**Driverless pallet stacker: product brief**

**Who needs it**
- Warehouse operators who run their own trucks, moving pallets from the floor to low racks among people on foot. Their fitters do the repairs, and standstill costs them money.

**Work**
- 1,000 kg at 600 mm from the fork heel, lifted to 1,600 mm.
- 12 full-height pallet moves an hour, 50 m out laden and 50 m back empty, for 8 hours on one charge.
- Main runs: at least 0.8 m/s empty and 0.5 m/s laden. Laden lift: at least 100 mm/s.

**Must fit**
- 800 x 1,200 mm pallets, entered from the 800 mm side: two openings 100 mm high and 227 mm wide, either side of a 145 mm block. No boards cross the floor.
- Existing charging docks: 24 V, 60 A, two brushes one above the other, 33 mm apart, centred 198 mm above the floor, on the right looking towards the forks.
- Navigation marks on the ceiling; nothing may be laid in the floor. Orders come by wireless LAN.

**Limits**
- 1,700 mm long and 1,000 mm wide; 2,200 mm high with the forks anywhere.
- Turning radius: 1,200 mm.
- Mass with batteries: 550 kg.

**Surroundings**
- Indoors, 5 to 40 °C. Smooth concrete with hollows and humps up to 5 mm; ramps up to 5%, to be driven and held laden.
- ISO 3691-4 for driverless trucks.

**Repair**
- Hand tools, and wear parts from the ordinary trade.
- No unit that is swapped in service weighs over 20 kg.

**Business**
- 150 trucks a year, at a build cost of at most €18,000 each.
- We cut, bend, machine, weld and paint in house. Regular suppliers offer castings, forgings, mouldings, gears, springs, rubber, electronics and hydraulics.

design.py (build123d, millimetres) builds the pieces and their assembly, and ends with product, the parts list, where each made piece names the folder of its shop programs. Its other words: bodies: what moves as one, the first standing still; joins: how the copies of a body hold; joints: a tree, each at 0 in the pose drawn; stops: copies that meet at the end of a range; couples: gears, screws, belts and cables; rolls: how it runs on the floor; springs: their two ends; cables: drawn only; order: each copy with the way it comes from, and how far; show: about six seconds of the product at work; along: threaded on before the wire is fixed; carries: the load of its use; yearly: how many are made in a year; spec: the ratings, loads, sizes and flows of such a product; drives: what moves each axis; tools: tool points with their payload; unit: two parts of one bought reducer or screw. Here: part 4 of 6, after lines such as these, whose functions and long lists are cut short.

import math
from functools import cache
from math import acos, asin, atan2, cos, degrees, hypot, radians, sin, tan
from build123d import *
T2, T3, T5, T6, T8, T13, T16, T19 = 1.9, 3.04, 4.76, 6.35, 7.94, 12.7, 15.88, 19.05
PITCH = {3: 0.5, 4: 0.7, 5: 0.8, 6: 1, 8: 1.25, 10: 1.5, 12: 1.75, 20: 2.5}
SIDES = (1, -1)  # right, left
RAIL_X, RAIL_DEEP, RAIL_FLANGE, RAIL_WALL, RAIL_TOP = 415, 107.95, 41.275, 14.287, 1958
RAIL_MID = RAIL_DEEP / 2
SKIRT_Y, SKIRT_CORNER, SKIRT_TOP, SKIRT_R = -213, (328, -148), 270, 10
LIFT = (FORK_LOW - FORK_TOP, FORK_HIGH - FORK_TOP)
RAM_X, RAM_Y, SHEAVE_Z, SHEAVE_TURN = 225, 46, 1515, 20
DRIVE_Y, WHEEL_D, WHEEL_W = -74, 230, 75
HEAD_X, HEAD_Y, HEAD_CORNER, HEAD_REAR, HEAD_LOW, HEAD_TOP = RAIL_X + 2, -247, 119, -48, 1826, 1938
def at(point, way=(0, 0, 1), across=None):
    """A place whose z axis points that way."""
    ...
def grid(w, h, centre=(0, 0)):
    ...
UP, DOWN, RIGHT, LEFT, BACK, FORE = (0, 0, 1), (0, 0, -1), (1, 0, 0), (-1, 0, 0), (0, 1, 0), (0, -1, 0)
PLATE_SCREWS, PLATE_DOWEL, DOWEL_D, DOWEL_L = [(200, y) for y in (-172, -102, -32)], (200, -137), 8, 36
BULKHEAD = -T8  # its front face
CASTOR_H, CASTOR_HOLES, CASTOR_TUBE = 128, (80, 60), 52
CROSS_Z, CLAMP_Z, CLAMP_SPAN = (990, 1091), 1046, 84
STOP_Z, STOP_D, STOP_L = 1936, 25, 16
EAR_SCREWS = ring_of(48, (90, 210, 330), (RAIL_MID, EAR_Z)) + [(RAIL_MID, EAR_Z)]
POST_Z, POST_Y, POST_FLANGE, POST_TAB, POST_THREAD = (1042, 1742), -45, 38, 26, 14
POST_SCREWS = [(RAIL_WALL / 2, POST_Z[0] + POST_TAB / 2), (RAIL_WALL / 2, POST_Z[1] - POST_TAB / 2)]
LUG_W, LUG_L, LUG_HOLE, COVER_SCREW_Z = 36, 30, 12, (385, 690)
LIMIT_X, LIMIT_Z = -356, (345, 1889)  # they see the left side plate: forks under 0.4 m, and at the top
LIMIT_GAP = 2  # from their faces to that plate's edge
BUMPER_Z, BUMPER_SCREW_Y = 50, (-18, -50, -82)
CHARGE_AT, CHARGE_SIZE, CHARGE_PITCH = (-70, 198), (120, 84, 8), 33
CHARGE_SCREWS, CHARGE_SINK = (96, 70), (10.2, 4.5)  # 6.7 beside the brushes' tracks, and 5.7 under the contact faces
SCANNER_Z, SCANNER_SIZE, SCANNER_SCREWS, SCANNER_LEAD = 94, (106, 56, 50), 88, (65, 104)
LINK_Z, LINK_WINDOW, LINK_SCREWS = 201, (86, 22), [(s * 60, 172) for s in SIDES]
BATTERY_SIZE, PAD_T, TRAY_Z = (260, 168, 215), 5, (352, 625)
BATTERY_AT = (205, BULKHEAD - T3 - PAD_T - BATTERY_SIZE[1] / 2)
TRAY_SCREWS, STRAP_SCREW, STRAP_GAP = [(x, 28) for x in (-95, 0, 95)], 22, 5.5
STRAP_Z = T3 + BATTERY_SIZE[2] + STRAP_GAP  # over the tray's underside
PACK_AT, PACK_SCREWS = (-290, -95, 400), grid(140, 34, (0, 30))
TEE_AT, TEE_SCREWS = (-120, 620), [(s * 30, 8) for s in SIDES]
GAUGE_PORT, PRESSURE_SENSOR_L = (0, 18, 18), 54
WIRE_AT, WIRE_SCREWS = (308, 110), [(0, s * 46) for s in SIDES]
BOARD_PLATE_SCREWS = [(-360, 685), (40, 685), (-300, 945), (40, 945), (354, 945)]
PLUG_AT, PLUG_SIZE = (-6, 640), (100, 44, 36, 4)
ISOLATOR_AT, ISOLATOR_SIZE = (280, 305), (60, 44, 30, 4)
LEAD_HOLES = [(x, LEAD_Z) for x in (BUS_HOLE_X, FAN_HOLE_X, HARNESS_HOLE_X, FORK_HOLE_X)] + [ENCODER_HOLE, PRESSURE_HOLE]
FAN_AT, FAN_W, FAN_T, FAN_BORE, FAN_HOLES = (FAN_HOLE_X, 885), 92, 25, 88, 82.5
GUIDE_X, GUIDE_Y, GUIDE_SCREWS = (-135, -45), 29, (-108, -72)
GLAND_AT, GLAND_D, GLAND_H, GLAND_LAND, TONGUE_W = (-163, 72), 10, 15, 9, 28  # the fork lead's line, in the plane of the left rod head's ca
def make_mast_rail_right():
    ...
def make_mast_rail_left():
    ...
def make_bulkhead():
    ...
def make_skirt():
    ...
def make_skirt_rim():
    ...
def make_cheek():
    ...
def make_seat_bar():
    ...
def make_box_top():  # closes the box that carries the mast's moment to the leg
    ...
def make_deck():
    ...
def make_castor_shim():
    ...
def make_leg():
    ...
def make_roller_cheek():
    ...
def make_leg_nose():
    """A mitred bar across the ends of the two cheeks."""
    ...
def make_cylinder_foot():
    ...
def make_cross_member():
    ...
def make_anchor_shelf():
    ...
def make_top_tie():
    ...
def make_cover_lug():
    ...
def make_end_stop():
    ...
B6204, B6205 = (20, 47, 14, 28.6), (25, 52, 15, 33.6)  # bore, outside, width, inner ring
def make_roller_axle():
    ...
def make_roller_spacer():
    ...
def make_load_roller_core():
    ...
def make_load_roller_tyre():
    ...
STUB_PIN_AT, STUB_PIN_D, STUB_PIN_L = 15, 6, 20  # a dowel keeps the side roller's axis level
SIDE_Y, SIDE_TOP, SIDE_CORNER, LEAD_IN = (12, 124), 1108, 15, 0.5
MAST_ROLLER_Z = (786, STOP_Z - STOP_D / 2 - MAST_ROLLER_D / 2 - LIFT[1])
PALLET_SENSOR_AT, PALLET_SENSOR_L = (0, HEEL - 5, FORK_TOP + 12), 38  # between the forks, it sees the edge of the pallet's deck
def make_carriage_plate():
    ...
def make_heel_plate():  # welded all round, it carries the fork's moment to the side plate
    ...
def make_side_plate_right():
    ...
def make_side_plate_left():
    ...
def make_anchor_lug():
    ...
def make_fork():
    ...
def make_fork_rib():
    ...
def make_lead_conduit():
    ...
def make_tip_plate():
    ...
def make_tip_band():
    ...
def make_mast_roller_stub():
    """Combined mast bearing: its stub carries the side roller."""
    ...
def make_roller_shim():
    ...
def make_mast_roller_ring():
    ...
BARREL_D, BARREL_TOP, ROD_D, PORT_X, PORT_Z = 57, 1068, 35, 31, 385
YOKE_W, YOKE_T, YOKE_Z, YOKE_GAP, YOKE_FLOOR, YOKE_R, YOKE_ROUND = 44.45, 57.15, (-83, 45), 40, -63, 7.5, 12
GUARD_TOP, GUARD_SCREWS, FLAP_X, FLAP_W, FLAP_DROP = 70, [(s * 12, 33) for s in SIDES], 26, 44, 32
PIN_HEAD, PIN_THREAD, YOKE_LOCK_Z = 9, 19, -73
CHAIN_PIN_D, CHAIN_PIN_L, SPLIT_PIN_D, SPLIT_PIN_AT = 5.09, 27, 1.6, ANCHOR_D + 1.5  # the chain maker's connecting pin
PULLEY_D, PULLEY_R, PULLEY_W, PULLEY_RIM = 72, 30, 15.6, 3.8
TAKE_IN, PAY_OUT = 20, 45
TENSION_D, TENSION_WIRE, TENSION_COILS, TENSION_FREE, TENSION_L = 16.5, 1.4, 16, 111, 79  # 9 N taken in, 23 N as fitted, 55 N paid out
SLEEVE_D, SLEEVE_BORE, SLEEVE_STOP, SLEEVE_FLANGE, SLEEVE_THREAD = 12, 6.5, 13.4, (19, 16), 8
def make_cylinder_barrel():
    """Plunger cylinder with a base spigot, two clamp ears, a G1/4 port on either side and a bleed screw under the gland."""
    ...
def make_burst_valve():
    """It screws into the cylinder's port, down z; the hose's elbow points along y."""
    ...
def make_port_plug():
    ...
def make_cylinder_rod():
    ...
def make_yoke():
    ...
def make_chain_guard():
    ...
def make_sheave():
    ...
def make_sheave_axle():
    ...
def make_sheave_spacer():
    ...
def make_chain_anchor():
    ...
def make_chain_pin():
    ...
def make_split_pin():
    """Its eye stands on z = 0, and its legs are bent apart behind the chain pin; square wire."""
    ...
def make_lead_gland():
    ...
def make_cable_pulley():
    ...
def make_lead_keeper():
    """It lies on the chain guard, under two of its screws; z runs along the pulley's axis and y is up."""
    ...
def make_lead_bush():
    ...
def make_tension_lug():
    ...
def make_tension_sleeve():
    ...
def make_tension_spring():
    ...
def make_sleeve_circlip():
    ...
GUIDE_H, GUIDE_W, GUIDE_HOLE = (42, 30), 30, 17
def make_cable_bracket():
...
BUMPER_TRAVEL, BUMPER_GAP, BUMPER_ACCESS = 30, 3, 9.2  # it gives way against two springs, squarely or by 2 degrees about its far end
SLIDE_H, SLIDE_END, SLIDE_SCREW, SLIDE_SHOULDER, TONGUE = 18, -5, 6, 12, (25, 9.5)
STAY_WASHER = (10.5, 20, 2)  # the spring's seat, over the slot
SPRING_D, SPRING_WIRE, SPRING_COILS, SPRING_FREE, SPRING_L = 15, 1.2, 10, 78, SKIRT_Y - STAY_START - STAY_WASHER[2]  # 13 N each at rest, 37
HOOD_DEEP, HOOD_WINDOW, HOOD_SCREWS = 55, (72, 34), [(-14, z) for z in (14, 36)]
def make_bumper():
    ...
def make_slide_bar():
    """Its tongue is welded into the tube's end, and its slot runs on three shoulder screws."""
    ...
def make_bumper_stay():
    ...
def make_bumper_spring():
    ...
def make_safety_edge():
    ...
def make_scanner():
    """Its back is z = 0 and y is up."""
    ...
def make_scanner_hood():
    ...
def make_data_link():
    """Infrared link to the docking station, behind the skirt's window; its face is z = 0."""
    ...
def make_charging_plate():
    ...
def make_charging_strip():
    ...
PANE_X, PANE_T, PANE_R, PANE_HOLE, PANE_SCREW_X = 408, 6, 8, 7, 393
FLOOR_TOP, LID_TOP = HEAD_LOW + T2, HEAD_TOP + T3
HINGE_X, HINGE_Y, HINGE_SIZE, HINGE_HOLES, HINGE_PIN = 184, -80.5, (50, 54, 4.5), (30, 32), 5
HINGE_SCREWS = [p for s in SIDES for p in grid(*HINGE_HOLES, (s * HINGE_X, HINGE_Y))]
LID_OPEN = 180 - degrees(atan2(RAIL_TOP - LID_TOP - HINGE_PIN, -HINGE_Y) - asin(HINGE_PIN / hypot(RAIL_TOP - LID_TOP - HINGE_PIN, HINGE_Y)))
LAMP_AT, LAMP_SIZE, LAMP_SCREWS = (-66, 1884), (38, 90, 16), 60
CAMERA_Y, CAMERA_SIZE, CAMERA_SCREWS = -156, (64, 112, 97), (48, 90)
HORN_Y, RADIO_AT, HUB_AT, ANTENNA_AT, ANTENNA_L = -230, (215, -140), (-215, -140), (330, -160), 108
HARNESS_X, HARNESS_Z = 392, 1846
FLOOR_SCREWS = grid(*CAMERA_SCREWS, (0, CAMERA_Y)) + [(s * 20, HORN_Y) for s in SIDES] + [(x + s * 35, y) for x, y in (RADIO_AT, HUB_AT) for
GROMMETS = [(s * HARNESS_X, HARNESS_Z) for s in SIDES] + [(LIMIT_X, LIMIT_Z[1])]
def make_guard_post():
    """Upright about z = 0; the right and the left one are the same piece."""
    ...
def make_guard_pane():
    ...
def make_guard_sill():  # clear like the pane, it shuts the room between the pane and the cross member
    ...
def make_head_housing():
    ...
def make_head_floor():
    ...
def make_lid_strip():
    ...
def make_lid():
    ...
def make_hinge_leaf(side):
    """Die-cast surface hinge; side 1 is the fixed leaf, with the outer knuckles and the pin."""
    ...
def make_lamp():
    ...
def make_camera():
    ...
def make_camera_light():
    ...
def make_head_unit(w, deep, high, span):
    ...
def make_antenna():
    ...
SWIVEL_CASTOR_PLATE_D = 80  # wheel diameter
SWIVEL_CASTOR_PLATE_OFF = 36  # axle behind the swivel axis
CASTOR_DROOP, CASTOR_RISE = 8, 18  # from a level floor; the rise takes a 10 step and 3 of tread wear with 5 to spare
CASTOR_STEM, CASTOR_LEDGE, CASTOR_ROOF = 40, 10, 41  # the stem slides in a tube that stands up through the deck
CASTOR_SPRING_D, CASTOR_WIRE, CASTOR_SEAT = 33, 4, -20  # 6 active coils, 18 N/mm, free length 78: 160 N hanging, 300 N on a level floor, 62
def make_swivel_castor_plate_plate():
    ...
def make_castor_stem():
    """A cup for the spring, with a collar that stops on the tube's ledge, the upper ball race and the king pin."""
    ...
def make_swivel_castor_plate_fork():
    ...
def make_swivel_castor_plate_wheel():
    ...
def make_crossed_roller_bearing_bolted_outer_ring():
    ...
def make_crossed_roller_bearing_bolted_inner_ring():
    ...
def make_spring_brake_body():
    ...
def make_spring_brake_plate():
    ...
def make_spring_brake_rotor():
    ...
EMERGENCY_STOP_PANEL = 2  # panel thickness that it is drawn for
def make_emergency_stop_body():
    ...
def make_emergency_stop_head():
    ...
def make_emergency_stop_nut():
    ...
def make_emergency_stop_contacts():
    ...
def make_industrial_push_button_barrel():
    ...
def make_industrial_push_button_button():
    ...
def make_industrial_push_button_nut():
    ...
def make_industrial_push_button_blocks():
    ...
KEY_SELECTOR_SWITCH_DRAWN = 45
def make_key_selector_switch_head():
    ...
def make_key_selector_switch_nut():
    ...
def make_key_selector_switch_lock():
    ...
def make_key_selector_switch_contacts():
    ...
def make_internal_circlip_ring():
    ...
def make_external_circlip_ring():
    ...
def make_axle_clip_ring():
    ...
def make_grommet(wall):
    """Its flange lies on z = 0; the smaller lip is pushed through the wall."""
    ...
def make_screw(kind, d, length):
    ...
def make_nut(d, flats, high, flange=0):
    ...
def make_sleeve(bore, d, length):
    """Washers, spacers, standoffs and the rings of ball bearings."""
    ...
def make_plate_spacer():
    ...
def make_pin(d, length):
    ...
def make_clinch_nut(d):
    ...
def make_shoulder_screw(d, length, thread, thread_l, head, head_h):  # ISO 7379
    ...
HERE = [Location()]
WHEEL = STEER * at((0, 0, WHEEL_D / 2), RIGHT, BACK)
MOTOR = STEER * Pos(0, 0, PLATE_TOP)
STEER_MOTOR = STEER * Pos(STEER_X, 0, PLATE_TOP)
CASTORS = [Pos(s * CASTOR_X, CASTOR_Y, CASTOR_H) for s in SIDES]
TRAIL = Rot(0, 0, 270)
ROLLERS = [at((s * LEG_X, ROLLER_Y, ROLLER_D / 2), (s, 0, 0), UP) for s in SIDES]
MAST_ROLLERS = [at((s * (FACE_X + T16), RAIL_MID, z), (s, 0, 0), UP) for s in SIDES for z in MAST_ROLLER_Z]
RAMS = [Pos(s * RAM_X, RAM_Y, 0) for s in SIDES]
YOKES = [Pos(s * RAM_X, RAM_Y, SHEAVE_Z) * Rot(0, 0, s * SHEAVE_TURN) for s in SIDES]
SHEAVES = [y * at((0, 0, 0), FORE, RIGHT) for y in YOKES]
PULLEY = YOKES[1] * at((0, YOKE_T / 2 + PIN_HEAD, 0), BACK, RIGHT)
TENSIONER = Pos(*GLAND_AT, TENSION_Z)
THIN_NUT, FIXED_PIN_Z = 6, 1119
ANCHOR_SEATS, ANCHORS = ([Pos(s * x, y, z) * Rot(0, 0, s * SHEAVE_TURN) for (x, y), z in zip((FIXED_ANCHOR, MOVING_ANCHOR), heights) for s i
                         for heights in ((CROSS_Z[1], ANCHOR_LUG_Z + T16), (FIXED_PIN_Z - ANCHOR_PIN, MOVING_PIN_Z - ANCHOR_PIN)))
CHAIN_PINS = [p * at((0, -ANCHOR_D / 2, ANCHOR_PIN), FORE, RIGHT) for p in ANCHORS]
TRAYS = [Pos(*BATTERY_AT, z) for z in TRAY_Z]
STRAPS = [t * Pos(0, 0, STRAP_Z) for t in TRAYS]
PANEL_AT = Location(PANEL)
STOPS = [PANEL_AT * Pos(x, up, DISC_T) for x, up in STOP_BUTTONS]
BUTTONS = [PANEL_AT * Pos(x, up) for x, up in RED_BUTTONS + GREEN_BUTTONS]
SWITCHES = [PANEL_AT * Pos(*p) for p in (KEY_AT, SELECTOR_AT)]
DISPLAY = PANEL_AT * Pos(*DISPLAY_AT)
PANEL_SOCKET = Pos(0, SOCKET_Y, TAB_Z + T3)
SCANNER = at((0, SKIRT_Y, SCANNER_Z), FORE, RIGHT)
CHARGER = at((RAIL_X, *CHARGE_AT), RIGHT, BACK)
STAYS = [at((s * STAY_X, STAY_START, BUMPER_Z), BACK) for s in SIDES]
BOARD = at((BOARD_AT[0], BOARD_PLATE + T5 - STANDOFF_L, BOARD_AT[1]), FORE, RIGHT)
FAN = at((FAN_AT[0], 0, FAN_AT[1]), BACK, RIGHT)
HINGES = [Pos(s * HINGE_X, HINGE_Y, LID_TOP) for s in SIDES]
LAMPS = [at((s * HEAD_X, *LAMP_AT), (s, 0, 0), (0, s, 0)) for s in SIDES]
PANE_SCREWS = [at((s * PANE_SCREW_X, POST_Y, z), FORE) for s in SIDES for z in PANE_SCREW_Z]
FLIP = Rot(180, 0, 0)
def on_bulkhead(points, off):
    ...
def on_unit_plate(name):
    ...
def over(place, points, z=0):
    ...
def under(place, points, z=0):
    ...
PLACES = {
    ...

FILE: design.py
    "Burst valve": [at((s * (RAM_X - PORT_X), RAM_Y, PORT_Z), (-s, 0, 0), (0, -s, 0)) for s in SIDES],
    "Port plug": [at((s * (RAM_X + PORT_X), RAM_Y, PORT_Z), (s, 0, 0)) for s in SIDES],
    "Clamp washer": [at((s * RAM_X + k * CLAMP_SPAN / 2, 0, CLAMP_Z), FORE) for s in SIDES for k in SIDES],
    "Clamp bolt": [at((s * RAM_X + k * CLAMP_SPAN / 2, -2, CLAMP_Z), FORE) for s in SIDES for k in SIDES],
    "Yoke": YOKES,
    "Yoke set screw": [y * at((10 + 12, 0, YOKE_LOCK_Z), RIGHT) for y in YOKES],
    "Sheave": SHEAVES,
    "Sheave bearing outer": [p * Pos(0, 0, z) for p in SHEAVES for z in (-B6205[2], 0)],
    "Sheave bearing inner": [p * Pos(0, 0, z) for p in SHEAVES for z in (-B6205[2], 0)],
    "Bore circlip": [p * Pos(0, 0, B6205[2] + 0.05) for p in SHEAVES],
    "Sheave spacer": [p * turn * Pos(0, 0, B6205[2]) for p in SHEAVES for turn in (Location(), FLIP)],
    "Sheave axle": [p * Pos(0, 0, -YOKE_T / 2) for p in SHEAVES],
    "Sheave circlip": [p * Pos(0, 0, YOKE_T / 2 + 0.25) for p in SHEAVES],
    "Chain guard": YOKES,
    "Guard screw": [y * at((x, s * (YOKE_T / 2 + T3 + 0.05) + keeper * (s > 0), z), (0, s, 0)) for y, keeper in zip(YOKES, (0, T2)) for s in SIDES for x, z in GUARD_SCREWS],
    "Cable pulley": [PULLEY * Pos(0, 0, 0.2)],
    "Pulley screw": [PULLEY],
    "Lead keeper": [YOKES[1] * at((0, YOKE_T / 2 + T3 + 0.05, 0), BACK, LEFT)],
    "Chain anchor": ANCHORS,
    "Anchor pin": CHAIN_PINS,
    "Split pin": [p * at((0, CHAIN_PIN_D / 2, -SPLIT_PIN_AT), BACK, RIGHT) for p in CHAIN_PINS],
    "Anchor lock nut": ANCHOR_SEATS,
    "Anchor nut": [p * Pos(0, 0, -T16) * FLIP for p in ANCHOR_SEATS[2:]],
    "Cable bracket": [Pos(0, GUIDE_Y, CROSS_Z[1])],
    "Guide grommet": [at((x, GUIDE_Y, CROSS_Z[1] + GUIDE_HOLE), way) for x, way in zip(GUIDE_X, (LEFT, RIGHT))],
    "Bracket screw": [Pos(x, GUIDE_Y, CROSS_Z[1] + T2) for x in GUIDE_SCREWS],
    "Lead bush": [Pos(*GLAND_AT, CROSS_Z[1])],
    "Tension sleeve": [TENSIONER * Pos(0, 0, -TENSION_L)],
    "Tension spring": [TENSIONER * Pos(0, 0, -TENSION_L)],
    "Sleeve circlip": [TENSIONER * Pos(0, 0, T13 + TAKE_IN)],
    "Lead gland": [TENSIONER * Pos(0, 0, -TENSION_L - SLEEVE_FLANGE[1]) * FLIP],
    "Power pack": [Pos(*PACK_AT)],
    "Pack screw": on_bulkhead([(PACK_AT[0] + x, PACK_AT[2] + z) for x, z in PACK_SCREWS], 12),
    "Hose tee": [Pos(TEE_AT[0], 0, TEE_AT[1])],
    "Tee screw": [at((TEE_AT[0] + x, 32, TEE_AT[1] + z), BACK) for x, z in TEE_SCREWS],
    "Pressure sensor": [Pos(TEE_AT[0], 0, TEE_AT[1]) * Pos(*GAUGE_PORT)],
    "Height encoder": [Pos(WIRE_AT[0], 0, WIRE_AT[1])],
    "Encoder screw": [at((WIRE_AT[0], 4, WIRE_AT[1] + z), BACK) for _, z in WIRE_SCREWS],
    "Limit switch": [at((LIMIT_X, SIDE_Y[0] - LIMIT_GAP, z), BACK) for z in LIMIT_Z],
    "Limit switch nut": [at((LIMIT_X, -T8, z), FORE, RIGHT) for z in LIMIT_Z],
    # supply and control
    "Battery tray": TRAYS,
    "Tray screw": on_bulkhead([(BATTERY_AT[0] + x, z + up) for z in TRAY_Z for x, up in TRAY_SCREWS], T3),
    "Battery pad": TRAYS,
    "Tray pad": [t * at((x * (BATTERY_SIZE[0] / 2 + TRAY_PLAY), y * (BATTERY_SIZE[1] / 2 + TRAY_PLAY), TRAY_LIP - LIP_FOAM[0] / 2), (-x, -y, 0), UP) for t in TRAYS for x, y, _ in (RIGHT, LEFT, FORE)],
    "Battery": [t * Pos(0, 0, T3) for t in TRAYS],
    "Battery strap": STRAPS,
    "Strap pad": STRAPS,
    "Strap screw": on_bulkhead([(BATTERY_AT[0], z + STRAP_Z + STRAP_SCREW) for z in TRAY_Z], T3),
    "Board plate": HERE,
    "Plate spacer": on_bulkhead(BOARD_PLATE_SCREWS, 0),
    "Board plate screw": on_bulkhead(BOARD_PLATE_SCREWS, SPACER_L + T5),
    "Traction drive": on_unit_plate("Traction drive"),
    "Steering drive": on_unit_plate("Steering drive"),
    "Navigation computer": on_unit_plate("Navigation computer"),
    "Main contactor": on_unit_plate("Main contactor"),
    "Fuse holder": on_unit_plate("Fuse holder"),
    "Branch fuses": on_unit_plate("Branch fuses"),
    "DC converter": on_unit_plate("DC converter"),
    "Safety relay": on_unit_plate("Safety relay"),
    "Unit screw": on_bulkhead([p for name in UNITS for p in unit_screws(name)], SPACER_L + T5 + 3),
    "Battery plug": on_bulkhead([PLUG_AT], 0),
    "Plug screw": on_bulkhead([(PLUG_AT[0] + x, PLUG_AT[1]) for x, _ in unit_holes(*PLUG_SIZE[:2])], 3),
    "Charge isolator": on_bulkhead([ISOLATOR_AT], 0),
    "Isolator screw": on_bulkhead([(ISOLATOR_AT[0] + x, ISOLATOR_AT[1]) for x, _ in unit_holes(*ISOLATOR_SIZE[:2])], 3),
    "Fan": [FAN],
    "Fan screw": over(FAN, grid(FAN_HOLES, FAN_HOLES), FAN_T),
    "Bulkhead grommet": on_bulkhead(LEAD_HOLES, 0),
    "Cable clip": [at((s * HARNESS_X, 0, z), FORE, RIGHT) for s in SIDES for z in CLIP_Z],
    "Standoff": over(BOARD, BOARD_HOLES, -STANDOFF_L),
    "Interface board": [BOARD],
    "Board screw": over(BOARD, BOARD_HOLES, BOARD_T),
    # skirt fittings
    "Data link": [at((0, SKIRT_Y + T6, LINK_Z), FORE, RIGHT)],
    "Link screw": [at((x, SKIRT_Y, z), FORE) for x, z in LINK_SCREWS],
    "Scanner": [SCANNER],
    "Scanner screw": over(SCANNER, [(s * SCANNER_SCREWS / 2, 0) for s in SIDES], 8),
    "Scanner hood": [SCANNER],
    "Hood screw": [SCANNER * at((s * (SCANNER_SIZE[0] / 2 + T2 + 0.05), *p), (s, 0, 0)) for s in SIDES for p in HOOD_SCREWS],
    "Charging plate": [CHARGER],
    "Charging strip": over(CHARGER, [(0, s * CHARGE_PITCH / 2) for s in SIDES]),
    "Charging screw": over(CHARGER, grid(*CHARGE_SCREWS), CHARGE_SIZE[2] - CHARGE_SINK[1]),
    "Bumper": [Pos(0, 0, BUMPER_Z)],
    "Slide bar": [Pos(s * (RAIL_X + BUMPER_GAP + TUBE_WALL + T5 / 2), 0, BUMPER_Z) for s in SIDES],
    "Bumper stay": STAYS,
    "Stay screw": [p * Pos(0, 0, -TUBE_WALL) * FLIP for p in STAYS],
    "Bumper spring": STAYS,
    "Stay washer": [p * Pos(0, 0, SPRING_L) for p in STAYS],
    "Safety edge": [Pos(0, 0, BUMPER_Z)],
    "Bumper screw": [at((s * RAIL_X, y, BUMPER_Z), (s, 0, 0)) for s in SIDES for y in BUMPER_SCREW_Y],
    # covers and panel
    "Cover": HERE,
    "Hood bracket": HERE,
    "Panel socket": [PANEL_SOCKET],
    "Panel plug": [PANEL_SOCKET * Pos(0, SOCKET_SIZE[1] / 2, SOCKET_SIZE[2] / 2)],
    "Socket screw": over(PANEL_SOCKET, unit_holes(*SOCKET_SIZE[:2]), 3),
    "Filter mat": HERE,
    "Cover screw": [at((s * COVER_X, BULKHEAD - LUG_HOLE, z), (s, 0, 0)) for s in SIDES for z in COVER_SCREW_Z],
    "Cap": HERE,
    "Cap washer": [Pos(s * POCKET_X, BULKHEAD - LUG_HOLE, CAP_TOP - POCKET_DEEP) for s in SIDES],
    "Cap screw": [Pos(s * POCKET_X, BULKHEAD - LUG_HOLE, CAP_TOP - POCKET_DEEP + 1.6) for s in SIDES],
    "Panel": [PANEL_AT],
    "Panel end": [PANEL_AT, PANEL_AT * Pos(0, 0, -T2) * Rot(0, 180, 0)],
    "Panel stud": under(PANEL_AT, PANEL_STUDS),
    "Panel nut": [PANEL_AT * Pos(*p, -T2 - CAP_WALL - T3 * (p in BRACKET_STUDS)) * FLIP for p in PANEL_STUDS],
    "Display nut": under(DISPLAY, grid(*DISPLAY_SCREWS), -T2),
    "Display": [DISPLAY],
    "Display screen": [DISPLAY * Pos(0, -2, DISPLAY_SIZE[2] - 1)],
    "Display light bar": [DISPLAY * Pos(0, 0, DISPLAY_SIZE[2] - 1)],
    "Display screw": over(DISPLAY, grid(*DISPLAY_SCREWS), DISPLAY_SIZE[2]),
    "Stop disc": over(PANEL_AT, STOP_BUTTONS),
    "Stop button body": STOPS,
    "Stop button head": STOPS,
    "Stop button nut": [p * Pos(0, 0, EMERGENCY_STOP_PANEL - T2 - DISC_T) for p in STOPS],
    "Stop button contacts": STOPS,
    "Button barrel": BUTTONS,
    "Red button": BUTTONS[:2],
    "Green button": BUTTONS[2:],
    "Button nut": BUTTONS,
    "Button blocks": BUTTONS,
    "Key switch head": [SWITCHES[0]],
    "Key switch lock": [SWITCHES[0] * Rot(0, 0, KEY_SELECTOR_SWITCH_DRAWN)],
    "Key switch nut": [SWITCHES[0]],
    "Key switch contacts": [SWITCHES[0]],
    "Selector head": [SWITCHES[1]],
    "Selector knob": [SWITCHES[1]],
    "Selector nut": [SWITCHES[1]],
    "Selector contacts": [SWITCHES[1]],
    # guard and top housing
    "Guard post": [Pos(0, 0, sum(POST_Z) / 2) * Rot(0, turn, 0) for turn in (0, 180)],
    "Post screw": [at((s * (RAIL_X + T3), y, z), (s, 0, 0)) for s in SIDES for y, z in POST_SCREWS],
    "Guard pane": HERE,
    "Guard sill": HERE,
    "Post nut": [p * Pos(0, 0, -T3) * FLIP for p in PANE_SCREWS],
    "Pane washer": [p * Pos(0, 0, PANE_T) for p in PANE_SCREWS],
    "Pane screw": [p * Pos(0, 0, PANE_T + 1.2) for p in PANE_SCREWS],
    "Head housing": HERE,
    "Head floor": HERE,
    "Ear screw": [at((s * HEAD_X, y, z), (s, 0, 0)) for s in SIDES for y, z in EAR_SCREWS],
    "Stop screw": [at((s * (RAIL_X - RAIL_WALL - STOP_L), RAIL_MID, STOP_Z), (-s, 0, 0)) for s in SIDES],
    "Lid strip": HERE,
    "Lid": HERE,
    "Floor nut": under(Location(), [p for p in HINGE_SCREWS if p[1] > HINGE_Y], HEAD_TOP - T2),
    "Lid nut": under(Location(), [p for p in HINGE_SCREWS if p[1] < HINGE_Y], HEAD_TOP),
    "Hinge fixed leaf": HINGES,
    "Hinge moving leaf": HINGES,
    "Hinge screw": over(Location(), [p for p in HINGE_SCREWS if p[1] > HINGE_Y], LID_TOP + HINGE_SIZE[2]),
    "Lid screw": over(Location(), [p for p in HINGE_SCREWS if p[1] < HINGE_Y], LID_TOP + HINGE_SIZE[2]),
    "Lamp": LAMPS,
    "Lamp screw": [p for lamp in LAMPS for p in under(lamp, [(0, s * LAMP_SCREWS / 2) for s in SIDES], -T2)],
    "Camera": [Pos(0, CAMERA_Y, FLOOR_TOP)],
    "Camera light": [Pos(0, CAMERA_Y, FLOOR_TOP)],
    "Horn": [Pos(0, HORN_Y, FLOOR_TOP)],
    "Radio": [Pos(*RADIO_AT, FLOOR_TOP)],
    "Distribution box": [Pos(*HUB_AT, FLOOR_TOP)],
    "Floor screw": under(Location(), FLOOR_SCREWS, HEAD_LOW),
    "Antenna": [Pos(*ANTENNA_AT, HEAD_LOW)],
    "Antenna nut": [Pos(*ANTENNA_AT, FLOOR_TOP)],
    "Grommet": [at((x, HEAD_REAR, z), BACK) for x, z in GROMMETS],
}

if __name__ == "__main__":
    assembly = Compound(children=[
        *[p * make_bulkhead() for p in PLACES["Bulkhead"]],  # Bulkhead
        *[p * make_mast_rail_right() for p in PLACES["Mast rail right"]],  # Mast rail right
        *[p * make_mast_rail_left() for p in PLACES["Mast rail left"]],  # Mast rail left
        *[p * make_cheek() for p in PLACES["Cheek"]],  # Cheek
        *[p * make_leg() for p in PLACES["Leg"]],  # Leg
        *[p * make_skirt() for p in PLACES["Skirt"]],  # Skirt
        *[p * make_skirt_rim() for p in PLACES["Skirt rim"]],  # Skirt rim
        *[p * make_box_top() for p in PLACES["Box top"]],  # Box top
        *[p * make_deck() for p in PLACES["Deck"]],  # Deck
        *[p * make_seat_bar() for p in PLACES["Seat bar"]],  # Seat bar
        *[p * make_cylinder_foot() for p in PLACES["Cylinder foot"]],  # Cylinder foot
        *[p * make_cross_member() for p in PLACES["Cross member"]],  # Cross member
        *[p * make_anchor_shelf() for p in PLACES["Anchor shelf"]],  # Anchor shelf
        *[p * make_tension_lug() for p in PLACES["Tension lug"]],  # Tension lug
        *[p * make_top_tie() for p in PLACES["Top tie"]],  # Top tie
        *[p * make_cover_lug() for p in PLACES["Cover lug"]],  # Cover lug
        *[p * make_roller_cheek() for p in PLACES["Roller cheek"]],  # Roller cheek
        *[p * make_leg_nose() for p in PLACES["Leg nose"]],  # Leg nose
        *[p * make_end_stop() for p in PLACES["End stop"]],  # End stop
        *[p * make_load_roller_core() for p in PLACES["Load roller core"]],  # Load roller core
        *[p * make_load_roller_tyre() for p in PLACES["Load roller tyre"]],  # Load roller tyre
        *[p * make_sleeve(B6204[3] + 0.1, B6204[1], B6204[2]) for p in PLACES["Roller bearing outer"]],  # Roller bearing outer
        *[p * make_sleeve(B6204[0], B6204[3], B6204[2]) for p in PLACES["Roller bearing inner"]],  # Roller bearing inner
        *[p * make_roller_spacer() for p in PLACES["Roller spacer"]],  # Roller spacer
        *[p * make_roller_axle() for p in PLACES["Roller axle"]],  # Roller axle
        *[p * make_axle_clip_ring() for p in PLACES["Roller circlip"]],  # Roller circlip
        *[p * make_swivel_castor_plate_plate() for p in PLACES["Castor plate"]],  # Castor plate
        *[p * make_castor_stem() for p in PLACES["Castor stem"]],  # Castor stem
        *[p * make_sleeve(CASTOR_SPRING_D - 2 * CASTOR_WIRE, CASTOR_SPRING_D, CASTOR_ROOF - CASTOR_SEAT) for p in PLACES["Castor spring"]],  # Castor spring
        *[p * make_swivel_castor_plate_fork() for p in PLACES["Castor fork"]],  # Castor fork
        *[p * make_swivel_castor_plate_wheel() for p in PLACES["Castor wheel"]],  # Castor wheel
        *[p * make_castor_shim() for p in PLACES["Castor shim"]],  # Castor shim
        *[p * make_screw("ISO4762", 8, 25) for p in PLACES["Castor screw"]],  # Castor screw
        *[p * make_drive_plate() for p in PLACES["Drive plate"]],  # Drive plate
        *[p * make_wheel_guard() for p in PLACES["Wheel guard"]],  # Wheel guard
        *[p * make_screw("ISO4762", 6, 12) for p in PLACES["Wheel guard screw"]],  # Wheel guard screw
        *[p * make_gear_cover() for p in PLACES["Gear cover"]],  # Gear cover
        *[p * make_screw("ISO4762", 6, 12) for p in PLACES["Gear cover screw"]],  # Gear cover screw
        *[p * make_screw("ISO4762", 10, 35) for p in PLACES["Drive plate screw"]],  # Drive plate screw
        *[p * make_pin(DOWEL_D, DOWEL_L) for p in PLACES["Plate dowel"]],  # Plate dowel
        *[p * make_crossed_roller_bearing_bolted_outer_ring() for p in PLACES["Slewing outer ring"]],  # Slewing outer ring
        *[p * make_crossed_roller_bearing_bolted_inner_ring() for p in PLACES["Slewing inner ring"]],  # Slewing inner ring
        *[p * make_screw("ISO4762", 8, 30) for p in PLACES["Outer ring screw"]],  # Outer ring screw
        *[p * make_ring_gear() for p in PLACES["Ring gear"]],  # Ring gear
        *[p * make_screw("ISO4762", 8, 30) for p in PLACES["Ring gear screw"]],  # Ring gear screw
        *[p * make_gearbox_housing() for p in PLACES["Gearbox housing"]],  # Gearbox housing
        *[p * make_gearbox_input() for p in PLACES["Gearbox input"]],  # Gearbox input
        *[p * make_gearbox_layshaft() for p in PLACES["Gearbox layshaft"]],  # Gearbox layshaft
        *[p * make_gearbox_output() for p in PLACES["Gearbox output"]],  # Gearbox output
        *[p * make_screw("ISO4762", 10, 40) for p in PLACES["Gearbox screw"]],  # Gearbox screw
        *[p * make_drive_wheel_hub() for p in PLACES["Drive wheel hub"]],  # Drive wheel hub
        *[p * make_drive_wheel_tyre() for p in PLACES["Drive wheel tyre"]],  # Drive wheel tyre
        *[p * make_screw("ISO4017", 12, 25) for p in PLACES["Wheel bolt"]],  # Wheel bolt
        *[p * make_traction_stator() for p in PLACES["Traction stator"]],  # Traction stator
        *[p * make_traction_rotor() for p in PLACES["Traction rotor"]],  # Traction rotor
        *[p * make_coupling_hub() for p in PLACES["Coupling hub"]],  # Coupling hub
        *[p * make_screw("ISO4026", 5, 8) for p in PLACES["Hub set screw"]],  # Hub set screw
        *[p * make_coupling_spider() for p in PLACES["Coupling spider"]],  # Coupling spider
        *[p * make_screw("ISO4762", 8, 25) for p in PLACES["Motor screw"]],  # Motor screw
        *[p * make_spring_brake_body() for p in PLACES["Brake body"]],  # Brake body
        *[p * make_spring_brake_plate() for p in PLACES["Brake plate"]],  # Brake plate
        *[p * make_spring_brake_rotor() for p in PLACES["Brake disc"]],  # Brake disc
        *[p * make_traction_encoder() for p in PLACES["Traction encoder"]],  # Traction encoder
        *[p * make_screw("ISO4762", 4, 50) for p in PLACES["Brake screw"]],  # Brake screw
        *[p * make_screw("ISO4762", 3, 6) for p in PLACES["Encoder plate screw"]],  # Encoder plate screw
        *[p * make_steering_motor() for p in PLACES["Steering motor"]],  # Steering motor
        *[p * make_steering_shaft() for p in PLACES["Steering shaft"]],  # Steering shaft
        *[p * make_pinion() for p in PLACES["Pinion"]],  # Pinion
        *[p * make_sleeve(8.4, 24, 2) for p in PLACES["Pinion washer"]],  # Pinion washer
        *[p * make_screw("ISO4762", 8, 16) for p in PLACES["Pinion screw"]],  # Pinion screw
        *[p * make_screw("ISO4762", 6, 22) for p in PLACES["Steering screw"]],  # Steering screw
        *[p * make_sensor(18, 72) for p in PLACES["Zero switch"]],  # Zero switch
        *[p * make_nut(18, 24, 4) for p in PLACES["Zero switch nut"]],  # Zero switch nut
        *[p * make_carriage_plate() for p in PLACES["Carriage plate"]],  # Carriage plate

        *[p * make_side_plate_right() for p in PLACES["Side plate right"]],  # Side plate right
        *[p * make_side_plate_left() for p in PLACES["Side plate left"]],  # Side plate left
        *[p * make_heel_plate() for p in PLACES["Heel plate"]],  # Heel plate
        *[p * make_anchor_lug() for p in PLACES["Anchor lug"]],  # Anchor lug
        *[p * make_fork() for p in PLACES["Fork"]],  # Fork
        *[p * make_fork_rib() for p in PLACES["Fork rib"]],  # Fork rib
        *[p * make_lead_conduit() for p in PLACES["Lead conduit"]],  # Lead conduit
        *[p * make_tip_plate() for p in PLACES["Tip plate"]],  # Tip plate
        *[p * make_tip_band() for p in PLACES["Tip band"]],  # Tip band
        *[p * make_pin(STUB_PIN_D, STUB_PIN_L) for p in PLACES["Stub dowel"]],  # Stub dowel
        *[p * make_roller_shim() for p in PLACES["Roller shim"]],  # Roller shim
        *[p * make_mast_roller_stub() for p in PLACES["Mast roller stub"]],  # Mast roller stub
        *[p * make_mast_roller_ring() for p in PLACES["Mast roller ring"]],  # Mast roller ring
        *[p * make_screw("ISO4762", 12, 25) for p in PLACES["Mast roller screw"]],  # Mast roller screw
        *[p * make_sensor(18, 48) for p in PLACES["Tip sensor"]],  # Tip sensor
        *[p * make_nut(18, 24, 4) for p in PLACES["Tip sensor nut"]],  # Tip sensor nut
        *[p * make_sensor(18, PALLET_SENSOR_L) for p in PLACES["Pallet sensor"]],  # Pallet sensor
        *[p * make_nut(18, 24, 4) for p in PLACES["Pallet sensor nut"]],  # Pallet sensor nut
        *[p * make_junction_box() for p in PLACES["Junction box"]],  # Junction box
        *[p * make_screw("ISO4762", 4, 10) for p in PLACES["Junction screw"]],  # Junction screw
        *[p * make_cable_clip() for p in PLACES["Lead clip"]],  # Lead clip
        *[p * make_cylinder_barrel() for p in PLACES["Cylinder barrel"]],  # Cylinder barrel
        *[p * make_cylinder_rod() for p in PLACES["Cylinder rod"]],  # Cylinder rod
        *[p * make_burst_valve() for p in PLACES["Burst valve"]],  # Burst valve
        *[p * make_port_plug() for p in PLACES["Port plug"]],  # Port plug
        *[p * make_sleeve(10.5, 20, 2) for p in PLACES["Clamp washer"]],  # Clamp washer
        *[p * make_screw("ISO4017", 10, 20) for p in PLACES["Clamp bolt"]],  # Clamp bolt
        *[p * make_yoke() for p in PLACES["Yoke"]],  # Yoke
        *[p * make_screw("ISO4026", 6, 12) for p in PLACES["Yoke set screw"]],  # Yoke set screw
        *[p * make_sheave() for p in PLACES["Sheave"]],  # Sheave
        *[p * make_sleeve(B6205[3] + 0.1, B6205[1], B6205[2]) for p in PLACES["Sheave bearing outer"]],  # Sheave bearing outer
        *[p * make_sleeve(B6205[0], B6205[3], B6205[2]) for p in PLACES["Sheave bearing inner"]],  # Sheave bearing inner
        *[p * make_internal_circlip_ring() for p in PLACES["Bore circlip"]],  # Bore circlip
        *[p * make_sheave_spacer() for p in PLACES["Sheave spacer"]],  # Sheave spacer
        *[p * make_sheave_axle() for p in PLACES["Sheave axle"]],  # Sheave axle
        *[p * make_external_circlip_ring() for p in PLACES["Sheave circlip"]],  # Sheave circlip
        *[p * make_chain_guard() for p in PLACES["Chain guard"]],  # Chain guard
        *[p * make_screw("ISO7380", 5, 10) for p in PLACES["Guard screw"]],  # Guard screw
        *[p * make_cable_pulley() for p in PLACES["Cable pulley"]],  # Cable pulley
        *[p * make_shoulder_screw(10, 16, 8, 13, 16, 7) for p in PLACES["Pulley screw"]],  # Pulley screw
        *[p * make_lead_keeper() for p in PLACES["Lead keeper"]],  # Lead keeper
        *[p * make_chain_anchor() for p in PLACES["Chain anchor"]],  # Chain anchor
        *[p * make_chain_pin() for p in PLACES["Anchor pin"]],  # Anchor pin
        *[p * make_split_pin() for p in PLACES["Split pin"]],  # Split pin
        *[p * make_nut(12, 18, THIN_NUT) for p in PLACES["Anchor lock nut"]],  # Anchor lock nut
        *[p * make_nut(12, 18, 10.8) for p in PLACES["Anchor nut"]],  # Anchor nut
        *[p * make_cable_bracket() for p in PLACES["Cable bracket"]],  # Cable bracket
        *[p * make_grommet(T2) for p in PLACES["Guide grommet"]],  # Guide grommet
        *[p * make_screw("ISO7380", 5, 10) for p in PLACES["Bracket screw"]],  # Bracket screw
        *[p * make_lead_bush() for p in PLACES["Lead bush"]],  # Lead bush
        *[p * make_tension_sleeve() for p in PLACES["Tension sleeve"]],  # Tension sleeve
        *[p * make_tension_spring() for p in PLACES["Tension spring"]],  # Tension spring
        *[p * make_sleeve_circlip() for p in PLACES["Sleeve circlip"]],  # Sleeve circlip
        *[p * make_lead_gland() for p in PLACES["Lead gland"]],  # Lead gland
        *[p * make_power_pack() for p in PLACES["Power pack"]],  # Power pack
        *[p * make_screw("ISO4762", 8, 20) for p in PLACES["Pack screw"]],  # Pack screw
        *[p * make_hose_tee() for p in PLACES["Hose tee"]],  # Hose tee
        *[p * make_screw("ISO4762", 6, 40) for p in PLACES["Tee screw"]],  # Tee screw
        *[p * make_pressure_sensor() for p in PLACES["Pressure sensor"]],  # Pressure sensor
        *[p * make_wire_encoder() for p in PLACES["Height encoder"]],  # Height encoder
        *[p * make_screw("ISO4762", 6, 12) for p in PLACES["Encoder screw"]],  # Encoder screw
        *[p * make_sensor(12, 48) for p in PLACES["Limit switch"]],  # Limit switch
        *[p * make_nut(12, 17, 4) for p in PLACES["Limit switch nut"]],  # Limit switch nut
        *[p * make_battery_tray() for p in PLACES["Battery tray"]],  # Battery tray
        *[p * make_screw("ISO7380", 8, 12) for p in PLACES["Tray screw"]],  # Tray screw
        *[p * make_battery_pad() for p in PLACES["Battery pad"]],  # Battery pad
        *[p * make_tray_pad() for p in PLACES["Tray pad"]],  # Tray pad
        *[p * make_battery() for p in PLACES["Battery"]],  # Battery
        *[p * make_battery_strap() for p in PLACES["Battery strap"]],  # Battery strap
        *[p * make_strap_pad() for p in PLACES["Strap pad"]],  # Strap pad
        *[p * make_screw("ISO7380", 6, 12) for p in PLACES["Strap screw"]],  # Strap screw
        *[p * make_board_plate() for p in PLACES["Board plate"]],  # Board plate
        *[p * make_plate_spacer() for p in PLACES["Plate spacer"]],  # Plate spacer
        *[p * make_screw("ISO4762", 6, 12) for p in PLACES["Board plate screw"]],  # Board plate screw
        *[p * make_unit(*UNITS["Traction drive"][2:6], 9) for p in PLACES["Traction drive"]],  # Traction drive
        *[p * make_unit(*UNITS["Steering drive"][2:6], 7) for p in PLACES["Steering drive"]],  # Steering drive
        *[p * make_unit(*UNITS["Navigation computer"][2:6], 9) for p in PLACES["Navigation computer"]],  # Navigation computer
        *[p * make_unit(*UNITS["Main contactor"][2:6]) for p in PLACES["Main contactor"]],  # Main contactor
        *[p * make_unit(*UNITS["Fuse holder"][2:6]) for p in PLACES["Fuse holder"]],  # Fuse holder
        *[p * make_unit(*UNITS["Branch fuses"][2:6]) for p in PLACES["Branch fuses"]],  # Branch fuses
        *[p * make_unit(*UNITS["DC converter"][2:6]) for p in PLACES["DC converter"]],  # DC converter
        *[p * make_unit(*UNITS["Safety relay"][2:6]) for p in PLACES["Safety relay"]],  # Safety relay
        *[p * make_screw("ISO4762", 4, 8) for p in PLACES["Unit screw"]],  # Unit screw
        *[p * make_unit(*PLUG_SIZE) for p in PLACES["Battery plug"]],  # Battery plug
        *[p * make_screw("ISO4762", 4, 10) for p in PLACES["Plug screw"]],  # Plug screw
        *[p * make_unit(*ISOLATOR_SIZE) for p in PLACES["Charge isolator"]],  # Charge isolator
        *[p * make_screw("ISO4762", 4, 10) for p in PLACES["Isolator screw"]],  # Isolator screw
        *[p * make_fan() for p in PLACES["Fan"]],  # Fan
        *[p * make_screw("ISO4762", 4, 30) for p in PLACES["Fan screw"]],  # Fan screw
        *[p * make_grommet(T8) for p in PLACES["Bulkhead grommet"]],  # Bulkhead grommet
        *[p * make_cable_clip() for p in PLACES["Cable clip"]],  # Cable clip
        *[p * make_sleeve(3, 4.2, STANDOFF_L) for p in PLACES["Standoff"]],  # Standoff
        *[p * make_interface_board() for p in PLACES["Interface board"]],  # Interface board
        *[p * make_screw("ISO4762", 3, 8) for p in PLACES["Board screw"]],  # Board screw
        *[p * make_data_link() for p in PLACES["Data link"]],  # Data link
        *[p * make_screw("ISO7380", 4, 12) for p in PLACES["Link screw"]],  # Link screw
        *[p * make_scanner() for p in PLACES["Scanner"]],  # Scanner
        *[p * make_screw("ISO4762", 4, 14) for p in PLACES["Scanner screw"]],  # Scanner screw
        *[p * make_scanner_hood() for p in PLACES["Scanner hood"]],  # Scanner hood
        *[p * make_screw("ISO7380", 4, 8) for p in PLACES["Hood screw"]],  # Hood screw
        *[p * make_charging_plate() for p in PLACES["Charging plate"]],  # Charging plate
        *[p * make_charging_strip() for p in PLACES["Charging strip"]],  # Charging strip
        *[p * make_screw("ISO7380", 5, 10) for p in PLACES["Charging screw"]],  # Charging screw
        *[p * make_bumper() for p in PLACES["Bumper"]],  # Bumper
        *[p * make_slide_bar() for p in PLACES["Slide bar"]],  # Slide bar
        *[p * make_bumper_stay() for p in PLACES["Bumper stay"]],  # Bumper stay
        *[p * make_screw("ISO4762", 5, 10) for p in PLACES["Stay screw"]],  # Stay screw
        *[p * make_bumper_spring() for p in PLACES["Bumper spring"]],  # Bumper spring
        *[p * make_sleeve(*STAY_WASHER) for p in PLACES["Stay washer"]],  # Stay washer
        *[p * make_safety_edge() for p in PLACES["Safety edge"]],  # Safety edge
        *[p * make_shoulder_screw(SLIDE_SCREW, SLIDE_SHOULDER, 5, 9.5, 10, 4.5) for p in PLACES["Bumper screw"]],  # Bumper screw
        *[p * make_cover() for p in PLACES["Cover"]],  # Cover
        *[p * make_hood_bracket() for p in PLACES["Hood bracket"]],  # Hood bracket
        *[p * make_panel_socket() for p in PLACES["Panel socket"]],  # Panel socket
        *[p * make_panel_plug() for p in PLACES["Panel plug"]],  # Panel plug
        *[p * make_screw("ISO4762", 4, 8) for p in PLACES["Socket screw"]],  # Socket screw
        *[p * make_filter_mat() for p in PLACES["Filter mat"]],  # Filter mat
        *[p * make_screw("ISO7380", 6, 8) for p in PLACES["Cover screw"]],  # Cover screw
        *[p * make_cap() for p in PLACES["Cap"]],  # Cap
        *[p * make_sleeve(6.4, 18, 1.6) for p in PLACES["Cap washer"]],  # Cap washer
        *[p * make_screw("ISO7380", 6, 12) for p in PLACES["Cap screw"]],  # Cap screw
        *[p * make_panel() for p in PLACES["Panel"]],  # Panel
        *[p * make_panel_end() for p in PLACES["Panel end"]],  # Panel end
        *[p * make_pin(4, 15) for p in PLACES["Panel stud"]],  # Panel stud
        *[p * make_nut(4, 7, 4.6, 10) for p in PLACES["Panel nut"]],  # Panel nut
        *[p * make_clinch_nut(4) for p in PLACES["Display nut"]],  # Display nut
        *[p * make_display() for p in PLACES["Display"]],  # Display
        *[p * make_display_glass(126, 36) for p in PLACES["Display screen"]],  # Display screen
        *[p * make_light_bar() for p in PLACES["Display light bar"]],  # Display light bar
        *[p * make_screw("ISO7380", 4, 12) for p in PLACES["Display screw"]],  # Display screw
        *[p * make_stop_disc() for p in PLACES["Stop disc"]],  # Stop disc
        *[p * make_emergency_stop_body() for p in PLACES["Stop button body"]],  # Stop button body
        *[p * make_emergency_stop_head() for p in PLACES["Stop button head"]],  # Stop button head
        *[p * make_emergency_stop_nut() for p in PLACES["Stop button nut"]],  # Stop button nut
        *[p * make_emergency_stop_contacts() for p in PLACES["Stop button contacts"]],  # Stop button contacts
        *[p * make_industrial_push_button_barrel() for p in PLACES["Button barrel"]],  # Button barrel
        *[p * make_industrial_push_button_button() for p in PLACES["Red button"]],  # Red button
        *[p * make_industrial_push_button_button() for p in PLACES["Green button"]],  # Green button
        *[p * make_industrial_push_button_nut() for p in PLACES["Button nut"]],  # Button nut
        *[p * make_industrial_push_button_blocks() for p in PLACES["Button blocks"]],  # Button blocks
        *[p * make_key_selector_switch_head() for p in PLACES["Key switch head"]],  # Key switch head
        *[p * make_key_selector_switch_lock() for p in PLACES["Key switch lock"]],  # Key switch lock
        *[p * make_key_selector_switch_nut() for p in PLACES["Key switch nut"]],  # Key switch nut
        *[p * make_key_selector_switch_contacts() for p in PLACES["Key switch contacts"]],  # Key switch contacts
        *[p * make_key_selector_switch_head() for p in PLACES["Selector head"]],  # Selector head
        *[p * make_selector_knob() for p in PLACES["Selector knob"]],  # Selector knob
        *[p * make_key_selector_switch_nut() for p in PLACES["Selector nut"]],  # Selector nut
        *[p * make_key_selector_switch_contacts() for p in PLACES["Selector contacts"]],  # Selector contacts
        *[p * make_guard_post() for p in PLACES["Guard post"]],  # Guard post
        *[p * make_screw("ISO7380", 6, 12) for p in PLACES["Post screw"]],  # Post screw
        *[p * make_guard_pane() for p in PLACES["Guard pane"]],  # Guard pane
        *[p * make_guard_sill() for p in PLACES["Guard sill"]],  # Guard sill
        *[p * make_clinch_nut(5) for p in PLACES["Post nut"]],  # Post nut
        *[p * make_sleeve(5.3, 15, 1.2) for p in PLACES["Pane washer"]],  # Pane washer
        *[p * make_screw("ISO7380", 5, 12) for p in PLACES["Pane screw"]],  # Pane screw
        *[p * make_head_housing() for p in PLACES["Head housing"]],  # Head housing
        *[p * make_head_floor() for p in PLACES["Head floor"]],  # Head floor
        *[p * make_screw("ISO7380", 8, 12) for p in PLACES["Ear screw"]],  # Ear screw
        *[p * make_screw("ISO4762", 10, 30) for p in PLACES["Stop screw"]],  # Stop screw
        *[p * make_lid_strip() for p in PLACES["Lid strip"]],  # Lid strip
        *[p * make_lid() for p in PLACES["Lid"]],  # Lid
        *[p * make_clinch_nut(5) for p in PLACES["Floor nut"]],  # Floor nut
        *[p * make_clinch_nut(5) for p in PLACES["Lid nut"]],  # Lid nut
        *[p * make_hinge_leaf(1) for p in PLACES["Hinge fixed leaf"]],  # Hinge fixed leaf
        *[p * make_hinge_leaf(-1) for p in PLACES["Hinge moving leaf"]],  # Hinge moving leaf
        *[p * make_screw("ISO10642", 5, 12) for p in PLACES["Hinge screw"]],  # Hinge screw
        *[p * make_screw("ISO10642", 5, 10) for p in PLACES["Lid screw"]],  # Lid screw
        *[p * make_lamp() for p in PLACES["Lamp"]],  # Lamp
        *[p * make_screw("ISO7380", 4, 10) for p in PLACES["Lamp screw"]],  # Lamp screw
        *[p * make_camera() for p in PLACES["Camera"]],  # Camera
        *[p * make_camera_light() for p in PLACES["Camera light"]],  # Camera light
        *[p * make_head_unit(60, 22, 70, 40) for p in PLACES["Horn"]],  # Horn
        *[p * make_head_unit(100, 80, 32, 70) for p in PLACES["Radio"]],  # Radio
        *[p * make_head_unit(100, 80, 32, 70) for p in PLACES["Distribution box"]],  # Distribution box
        *[p * make_screw("ISO7380", 4, 8) for p in PLACES["Floor screw"]],  # Floor screw
        *[p * make_antenna() for p in PLACES["Antenna"]],  # Antenna
        *[p * make_nut(8, 13, 4) for p in PLACES["Antenna nut"]],  # Antenna nut
        *[p * make_grommet(T2) for p in PLACES["Grommet"]],  # Grommet
    ])

# ---------------------------------------------------------------- product
S235, S355, DC01, C45, CRMO, FREE_CUT = "mild steel S235", "structural steel S355", "steel DC01", "steel C45", "alloy steel 42CrMo4", "free-cutting steel 11SMnPb30"
FRAME_PAINT, FORK_PAINT, HEAD_PAINT, LID_PAINT = "#302f31 paint", "#3d3b3d paint", "#8a8380 paint", "#f6f5f0 paint"
LOAD_ROLLER = "polyurethane load roller 80 x 80 on a steel core, 47 mm bearing seats, 800 kg"
CASTOR = "spring-loaded balance castor, top plate 100 x 85, 80 x 30 polyurethane, 160 N preload, 18 N/mm, 26 mm travel, 150 kg"
SLEWING = "bolted crossed roller bearing 90 x 210 x 25, static 76.8 kN"
GEARBOX = "upright helical and bevel wheel gearbox 40:1, 400 N m, oil filled, taper roller bearings"
DRIVE_WHEEL = "polyurethane drive wheel 230 x 75 on an iron hub, 5 x M12, 1200 kg"
TRACTION = "servo motor 110 frame, 24 V 1.2 kW, 3.8 N m, 3000 rpm, two shaft ends"
HOLDING_BRAKE = "spring-applied brake 3 N m, 24 V 20 W, bore 14, 87 x 42.3, flange"
JAW_COUPLING = "compact jaw coupling size 19, 40 x 50, keyed 19 mm bores, 98 Shore A spider, 17 N m"
STEERING = "servo motor 24 V 400 W with planetary gearbox 40:1 and absolute safety encoder, 45 N m"
MAST_ROLLER = "combined mast roller bearing 77.7 x 23, oversize 78.3, with side roller, 45 mm bolt-on stub with dowel hole, static 57 kN"
CYLINDER = "hydraulic plunger cylinder 35 x 765, single acting, 180 bar, bleed screw at the top"
CHARGING = "charging collector, two poles, 60 A"
TERMINAL = "operator display with keys, 24 V 4 W"
STOP_BUTTON = "emergency stop button 22 mm, 40 mm head, twist release, 2 NC"
PUSH_BUTTON = "industrial push button 22 mm, momentary, flush, 1 NO, lit 24 V"
KEY_SWITCH = "key switch 22 mm, 2 positions, maintained, 1 NO, 24 V"
SELECTOR = "mode switch 22 mm with square knob, 2 positions, 1 NO, 24 V"
HINGE = "surface hinge 50 x 54, die-cast zinc, 2 screws a leaf"
CAMERA = "ceiling navigation camera with illuminator, 24 V 8 W"
PANEL_CONNECTOR = "keyed 24-pole connector, 24 V 10 A: latching plug, and socket with terminals"
CABLE_CLIP = "self-adhesive cable clip 6 mm, nylon"


def made(folder, material, finish, **more):
    return {"folder": folder, "material": material, "finish": finish, **more}


def bought(name, finish, grams, **more):
    return {"bought": name, "finish": finish, "grams": grams, **more}


def thread(male, d, start, way, length, pitch=None):
    return {"male": male, "d": d, "pitch": pitch or PITCH[d], "from": list(start), "to": list(Vector(start) + Vector(way) * length)}


def tapped(d, starts, way, length):
    return [thread(False, d, p, way, length) for p in starts]


def barrel(d, length):
    return [thread(True, d, (0, 0, 0), DOWN, length - 8, 1)]


def every(*names):
    return [f"{name}-{k + 1}" for name in names for k in range(len(PLACES[name]))]


def share(k, of, *names):
    """The k-th of so many equal shares of each piece's copies: 0 of 2 is the right side's."""
    return [c for name in names for n, c in enumerate(every(name)) if n * of // len(PLACES[name]) == k]


def place(copy):
    name, _, number = copy.rpartition("-")
    return PLACES[name][int(number) - 1]


def point(where, x=0, y=0, z=0):
    return [round(v, 4) for v in (where * Pos(x, y, z)).position]


def axis(where, sign=1):
    return [round(sign * v, 6) + 0.0 for v in Plane(where).z_dir]


def put(copies, way, travel):
    return {"put": [copies] if isinstance(copies, str) else copies, "from": list(way), "travel": travel}


def along(copies, travel=70, sign=1):
    """Steps that bring screws, nuts and pins in along their own axes."""
    ways = {}
    for copy in copies:
        ways.setdefault(tuple(axis(place(copy), sign)), []).append(copy)
    return [put(some, way, travel) for way, some in ways.items()]


def group(name, steps, *path):
    return [{"group": name, "steps": steps}, {"put": ["@" + name], "path": [list(move) for move in path]}]


def hinge(name, on, moves, where, way, **more):
    return {"name": name, "type": "hinge", "on": on, "moves": moves, "at": list(where), "axis": list(way), **more}


def slide(name, moves, where, travel, way=UP):
    return {"name": name, "type": "slide", "on": "frame", "moves": moves, "at": list(where), "axis": list(way), "range": list(travel)}


def joined(how, one, others):
    return [[one, other, how] for other in others]


HANDS = list(enumerate(("right", "left")))
PLATE_STUDS = {plate: [stud for stud, (x, _) in zip(every("Panel stud"), PANEL_STUDS) if x0 < x < x1]
               for plate, x0, x1 in (("Panel-1", -PANEL_SEAM, PANEL_SEAM), ("Panel end-1", PANEL_SEAM, COVER_X), ("Panel end-2", -COVER_X, -PANEL_SEAM))}
ANCHOR_PARTS = ("Chain anchor", "Anchor pin", "Split pin", "Anchor lock nut")

bodies = {
    "frame": ["Bulkhead-1"],
    "steering": every("Slewing inner ring", "Ring gear", "Ring gear screw", "Gearbox housing", "Gearbox screw"),
    "drive wheel": every("Gearbox output", "Drive wheel hub", "Drive wheel tyre", "Wheel bolt"),
    "layshaft": every("Gearbox layshaft"),
    "traction rotor": every("Traction rotor", "Coupling hub", "Hub set screw", "Coupling spider", "Gearbox input", "Brake disc"),
    "pinion": every("Steering shaft", "Pinion", "Pinion washer", "Pinion screw"),
    "carriage": every("Carriage plate", "Heel plate", "Side plate right", "Side plate left", "Anchor lug", "Fork", "Fork rib", "Tip plate", "Tip band", "Stub dowel", "Roller shim", "Mast roller stub", "Mast roller screw",
                      "Tip sensor", "Tip sensor nut", "Pallet sensor", "Pallet sensor nut", "Junction box", "Junction screw", "Lead conduit", "Lead clip", "Anchor nut") + share(1, 2, *ANCHOR_PARTS),
    "cable pulley": every("Cable pulley"),
    "lead tensioner": every("Tension sleeve", "Sleeve circlip", "Lead gland"),
    "lid": every("Lid", "Lid nut", "Hinge moving leaf", "Lid screw"),
    "bumper": every("Bumper", "Slide bar", "Bumper stay", "Stay screw", "Safety edge"),
    **{f"mast roller {k + 1}": [copy] for k, copy in enumerate(every("Mast roller ring"))},
}
joints = [
    hinge("steer", "frame", "steering", (0, DRIVE_Y, SLEW_TOP - SLEW_H / 2), UP, range=[-90, 90]),
    hinge("travel", "steering", "drive wheel", point(WHEEL), RIGHT),
    hinge("layshaft", "steering", "layshaft", (LAYSHAFT_X, DRIVE_Y, RING_Z - CASING_H), UP),
    hinge("traction rotor", "frame", "traction rotor", point(MOTOR), UP),
    hinge("pinion", "frame", "pinion", point(STEER_MOTOR), UP),
    slide("lift", "carriage", (0, RAIL_MID, sum(MAST_ROLLER_Z) / 2), LIFT),
    slide("bumper", "bumper", (0, BUMPER_SCREW_Y[1], BUMPER_Z), (0, BUMPER_TRAVEL), BACK),
    slide("lead tensioner", "lead tensioner", point(TENSIONER, z=T13 / 2), (-TAKE_IN, PAY_OUT)),
    hinge("lid", "frame", "lid", (0, HINGE_Y, LID_TOP + HINGE_PIN), LEFT, range=[0, round(LID_OPEN, 1)], holds_by="hand"),
    *[hinge(f"mast roller {k + 1}", "carriage", f"mast roller {k + 1}", point(r, z=16), RIGHT) for k, r in enumerate(MAST_ROLLERS)],
]
for k, hand in HANDS:
    bodies[f"{hand} ram"] = share(k, 2, "Cylinder rod", "Yoke", "Sheave bearing inner", "Sheave spacer", "Sheave axle", "Sheave circlip", "Chain guard", "Guard screw", "Yoke set screw") + every("Pulley screw", "Lead keeper") * k
    bodies[f"{hand} sheave"] = share(k, 2, "Sheave", "Sheave bearing outer", "Bore circlip")
    bodies[f"{hand} load roller"] = share(k, 2, "Load roller core", "Load roller tyre", "Roller bearing outer")
    bodies[f"{hand} castor"], bodies[f"{hand} castor wheel"] = share(k, 2, "Castor fork"), share(k, 2, "Castor wheel")
    bodies[f"{hand} castor stem"] = share(k, 2, "Castor stem")
    joints += [
        slide(f"{hand} ram", f"{hand} ram", point(RAMS[k], z=BARREL_TOP), (LIFT[0] / 2, LIFT[1] / 2)),
        hinge(f"{hand} sheave", f"{hand} ram", f"{hand} sheave", point(SHEAVES[k]), axis(SHEAVES[k])),
        hinge(f"{hand} load roller", "frame", f"{hand} load roller", point(ROLLERS[k]), RIGHT),
        slide(f"{hand} castor stem", f"{hand} castor stem", point(CASTORS[k], z=CASTOR_LEDGE / 2), (-CASTOR_DROOP, CASTOR_RISE)),  # it droops over a hollow in the floor
        hinge(f"{hand} castor", f"{hand} castor stem", f"{hand} castor", point(CASTORS[k]), UP),
        hinge(f"{hand} castor wheel", f"{hand} castor", f"{hand} castor wheel", point(CASTORS[k] * TRAIL, -SWIVEL_CASTOR_PLATE_OFF, 0, SWIVEL_CASTOR_PLATE_D / 2 - CASTOR_H), RIGHT),
    ]
joints.append(hinge("cable pulley", "left ram", "cable pulley", point(PULLEY, z=PULLEY_W / 2), axis(PULLEY)))

# The chassis, the mast and the carriage are MIG welded; the top housing's floor is TIG stitched.
# Screws in tapped metal go in with medium thread locker.
joins = [
    *joined("weld", "Bulkhead-1", every("Mast rail right", "Mast rail left", "Cheek", "Leg", "Skirt", "Deck", "Box top", "Cylinder foot", "Cross member", "Tension lug", "Cover lug")),
    *joined("weld", "Skirt-1", every("Mast rail right", "Mast rail left", "Cheek", "Leg", "Deck", "Box top", "Skirt rim")),
    *joined("weld", "Cross member-1", every("Mast rail right", "Mast rail left", "Anchor shelf")),
    *joined("weld", "Top tie-1", every("Mast rail right", "Mast rail left")),
    *joined("weld", "Carriage plate-1", every("Side plate right", "Side plate left", "Anchor lug", "Heel plate")),
    ["Head housing-1", "Head floor-1", "weld"],
    ["Cover-1", "Filter mat-1", "glue"],  # self-adhesive hook tape, so the mat peels off
    ["Bumper-1", "Safety edge-1", "glue"],
    *joined("press", "Board plate-1", every("Standoff")),
    *joined("press", "Panel-1", every("Display nut")),
    *[[plate, stud, "press"] for plate, studs in PLATE_STUDS.items() for stud in studs],
    *joined("press", "Head floor-1", every("Floor nut")),
    *joined("press", "Lid-1", every("Lid nut")),
    *[[tray, pad, "glue"] for tray, pad in zip(every("Battery tray"), every("Battery pad"))],
    *[[seat, clip, "snap"] for seat, clip in zip(every("Roller axle", "Sheave axle", "Sheave", "Tension sleeve"), every("Roller circlip", "Sheave circlip", "Bore circlip", "Sleeve circlip"))],
    *[[seat, axle, "press"] for seat, axle in zip(["Roller cheek-1", "Roller cheek-4"] + every("Yoke"), every("Roller axle", "Sheave axle"))],
    *[[f"Mast rail {hand}-1", clip, "glue"] for k, hand in HANDS for clip in share(k, 2, "Cable clip")],
    *[[f"Guard post-{k + 1}", nut, "press"] for k in range(2) for nut in share(k, 2, "Post nut")],
    *joined("glue", "Carriage plate-1", every("Lead clip")),
    *joined("weld", "Bumper-1", every("Slide bar")),
    ["Cover-1", "Hood bracket-1", "weld"],
    ["Guard pane-1", "Guard sill-1", "glue"],  # solvent cement
    *[[seat, dowel, "press"] for seat, dowel in zip(every("Seat bar"), every("Plate dowel"))],
    *[[f"Side plate {hand}-1", dowel, "press"] for k, hand in HANDS for dowel in share(k, 2, "Stub dowel")],
    *[[tray, pad, "glue"] for k, tray in enumerate(every("Battery tray")) for pad in share(k, 2, "Tray pad")],
    *[[strap, pad, "glue"] for strap, pad in zip(every("Battery strap"), every("Strap pad"))],
]
for k, hand in HANDS:
    n = k + 1
    joins += [
        *joined("weld", f"Cheek-{n}", share(k, 2, "Leg", "Deck", "Box top", "Seat bar")),
        *joined("weld", f"Leg-{n}", share(k, 2, "Cylinder foot", "Roller cheek")),
        *joined("weld", f"Leg nose-{n}", share(k, 2, "Roller cheek")),
        *joined("weld", f"Fork-{n}", share(k, 2, "Fork rib", "Lead conduit", "Tip plate", "Tip band")),
        *joined("weld", f"Heel plate-{n}", share(k, 2, "Fork", "Fork rib") + [f"Side plate {hand}-1"]),
        [f"Tip plate-{n}", f"Tip band-{n}", "weld"],
        [f"Side plate {hand}-1", f"Anchor lug-{n}", "weld"],
        *joined("press", f"Load roller core-{n}", share(k, 2, "Roller bearing outer")),
        *joined("press", f"Sheave-{n}", share(k, 2, "Sheave bearing outer")),
    ]
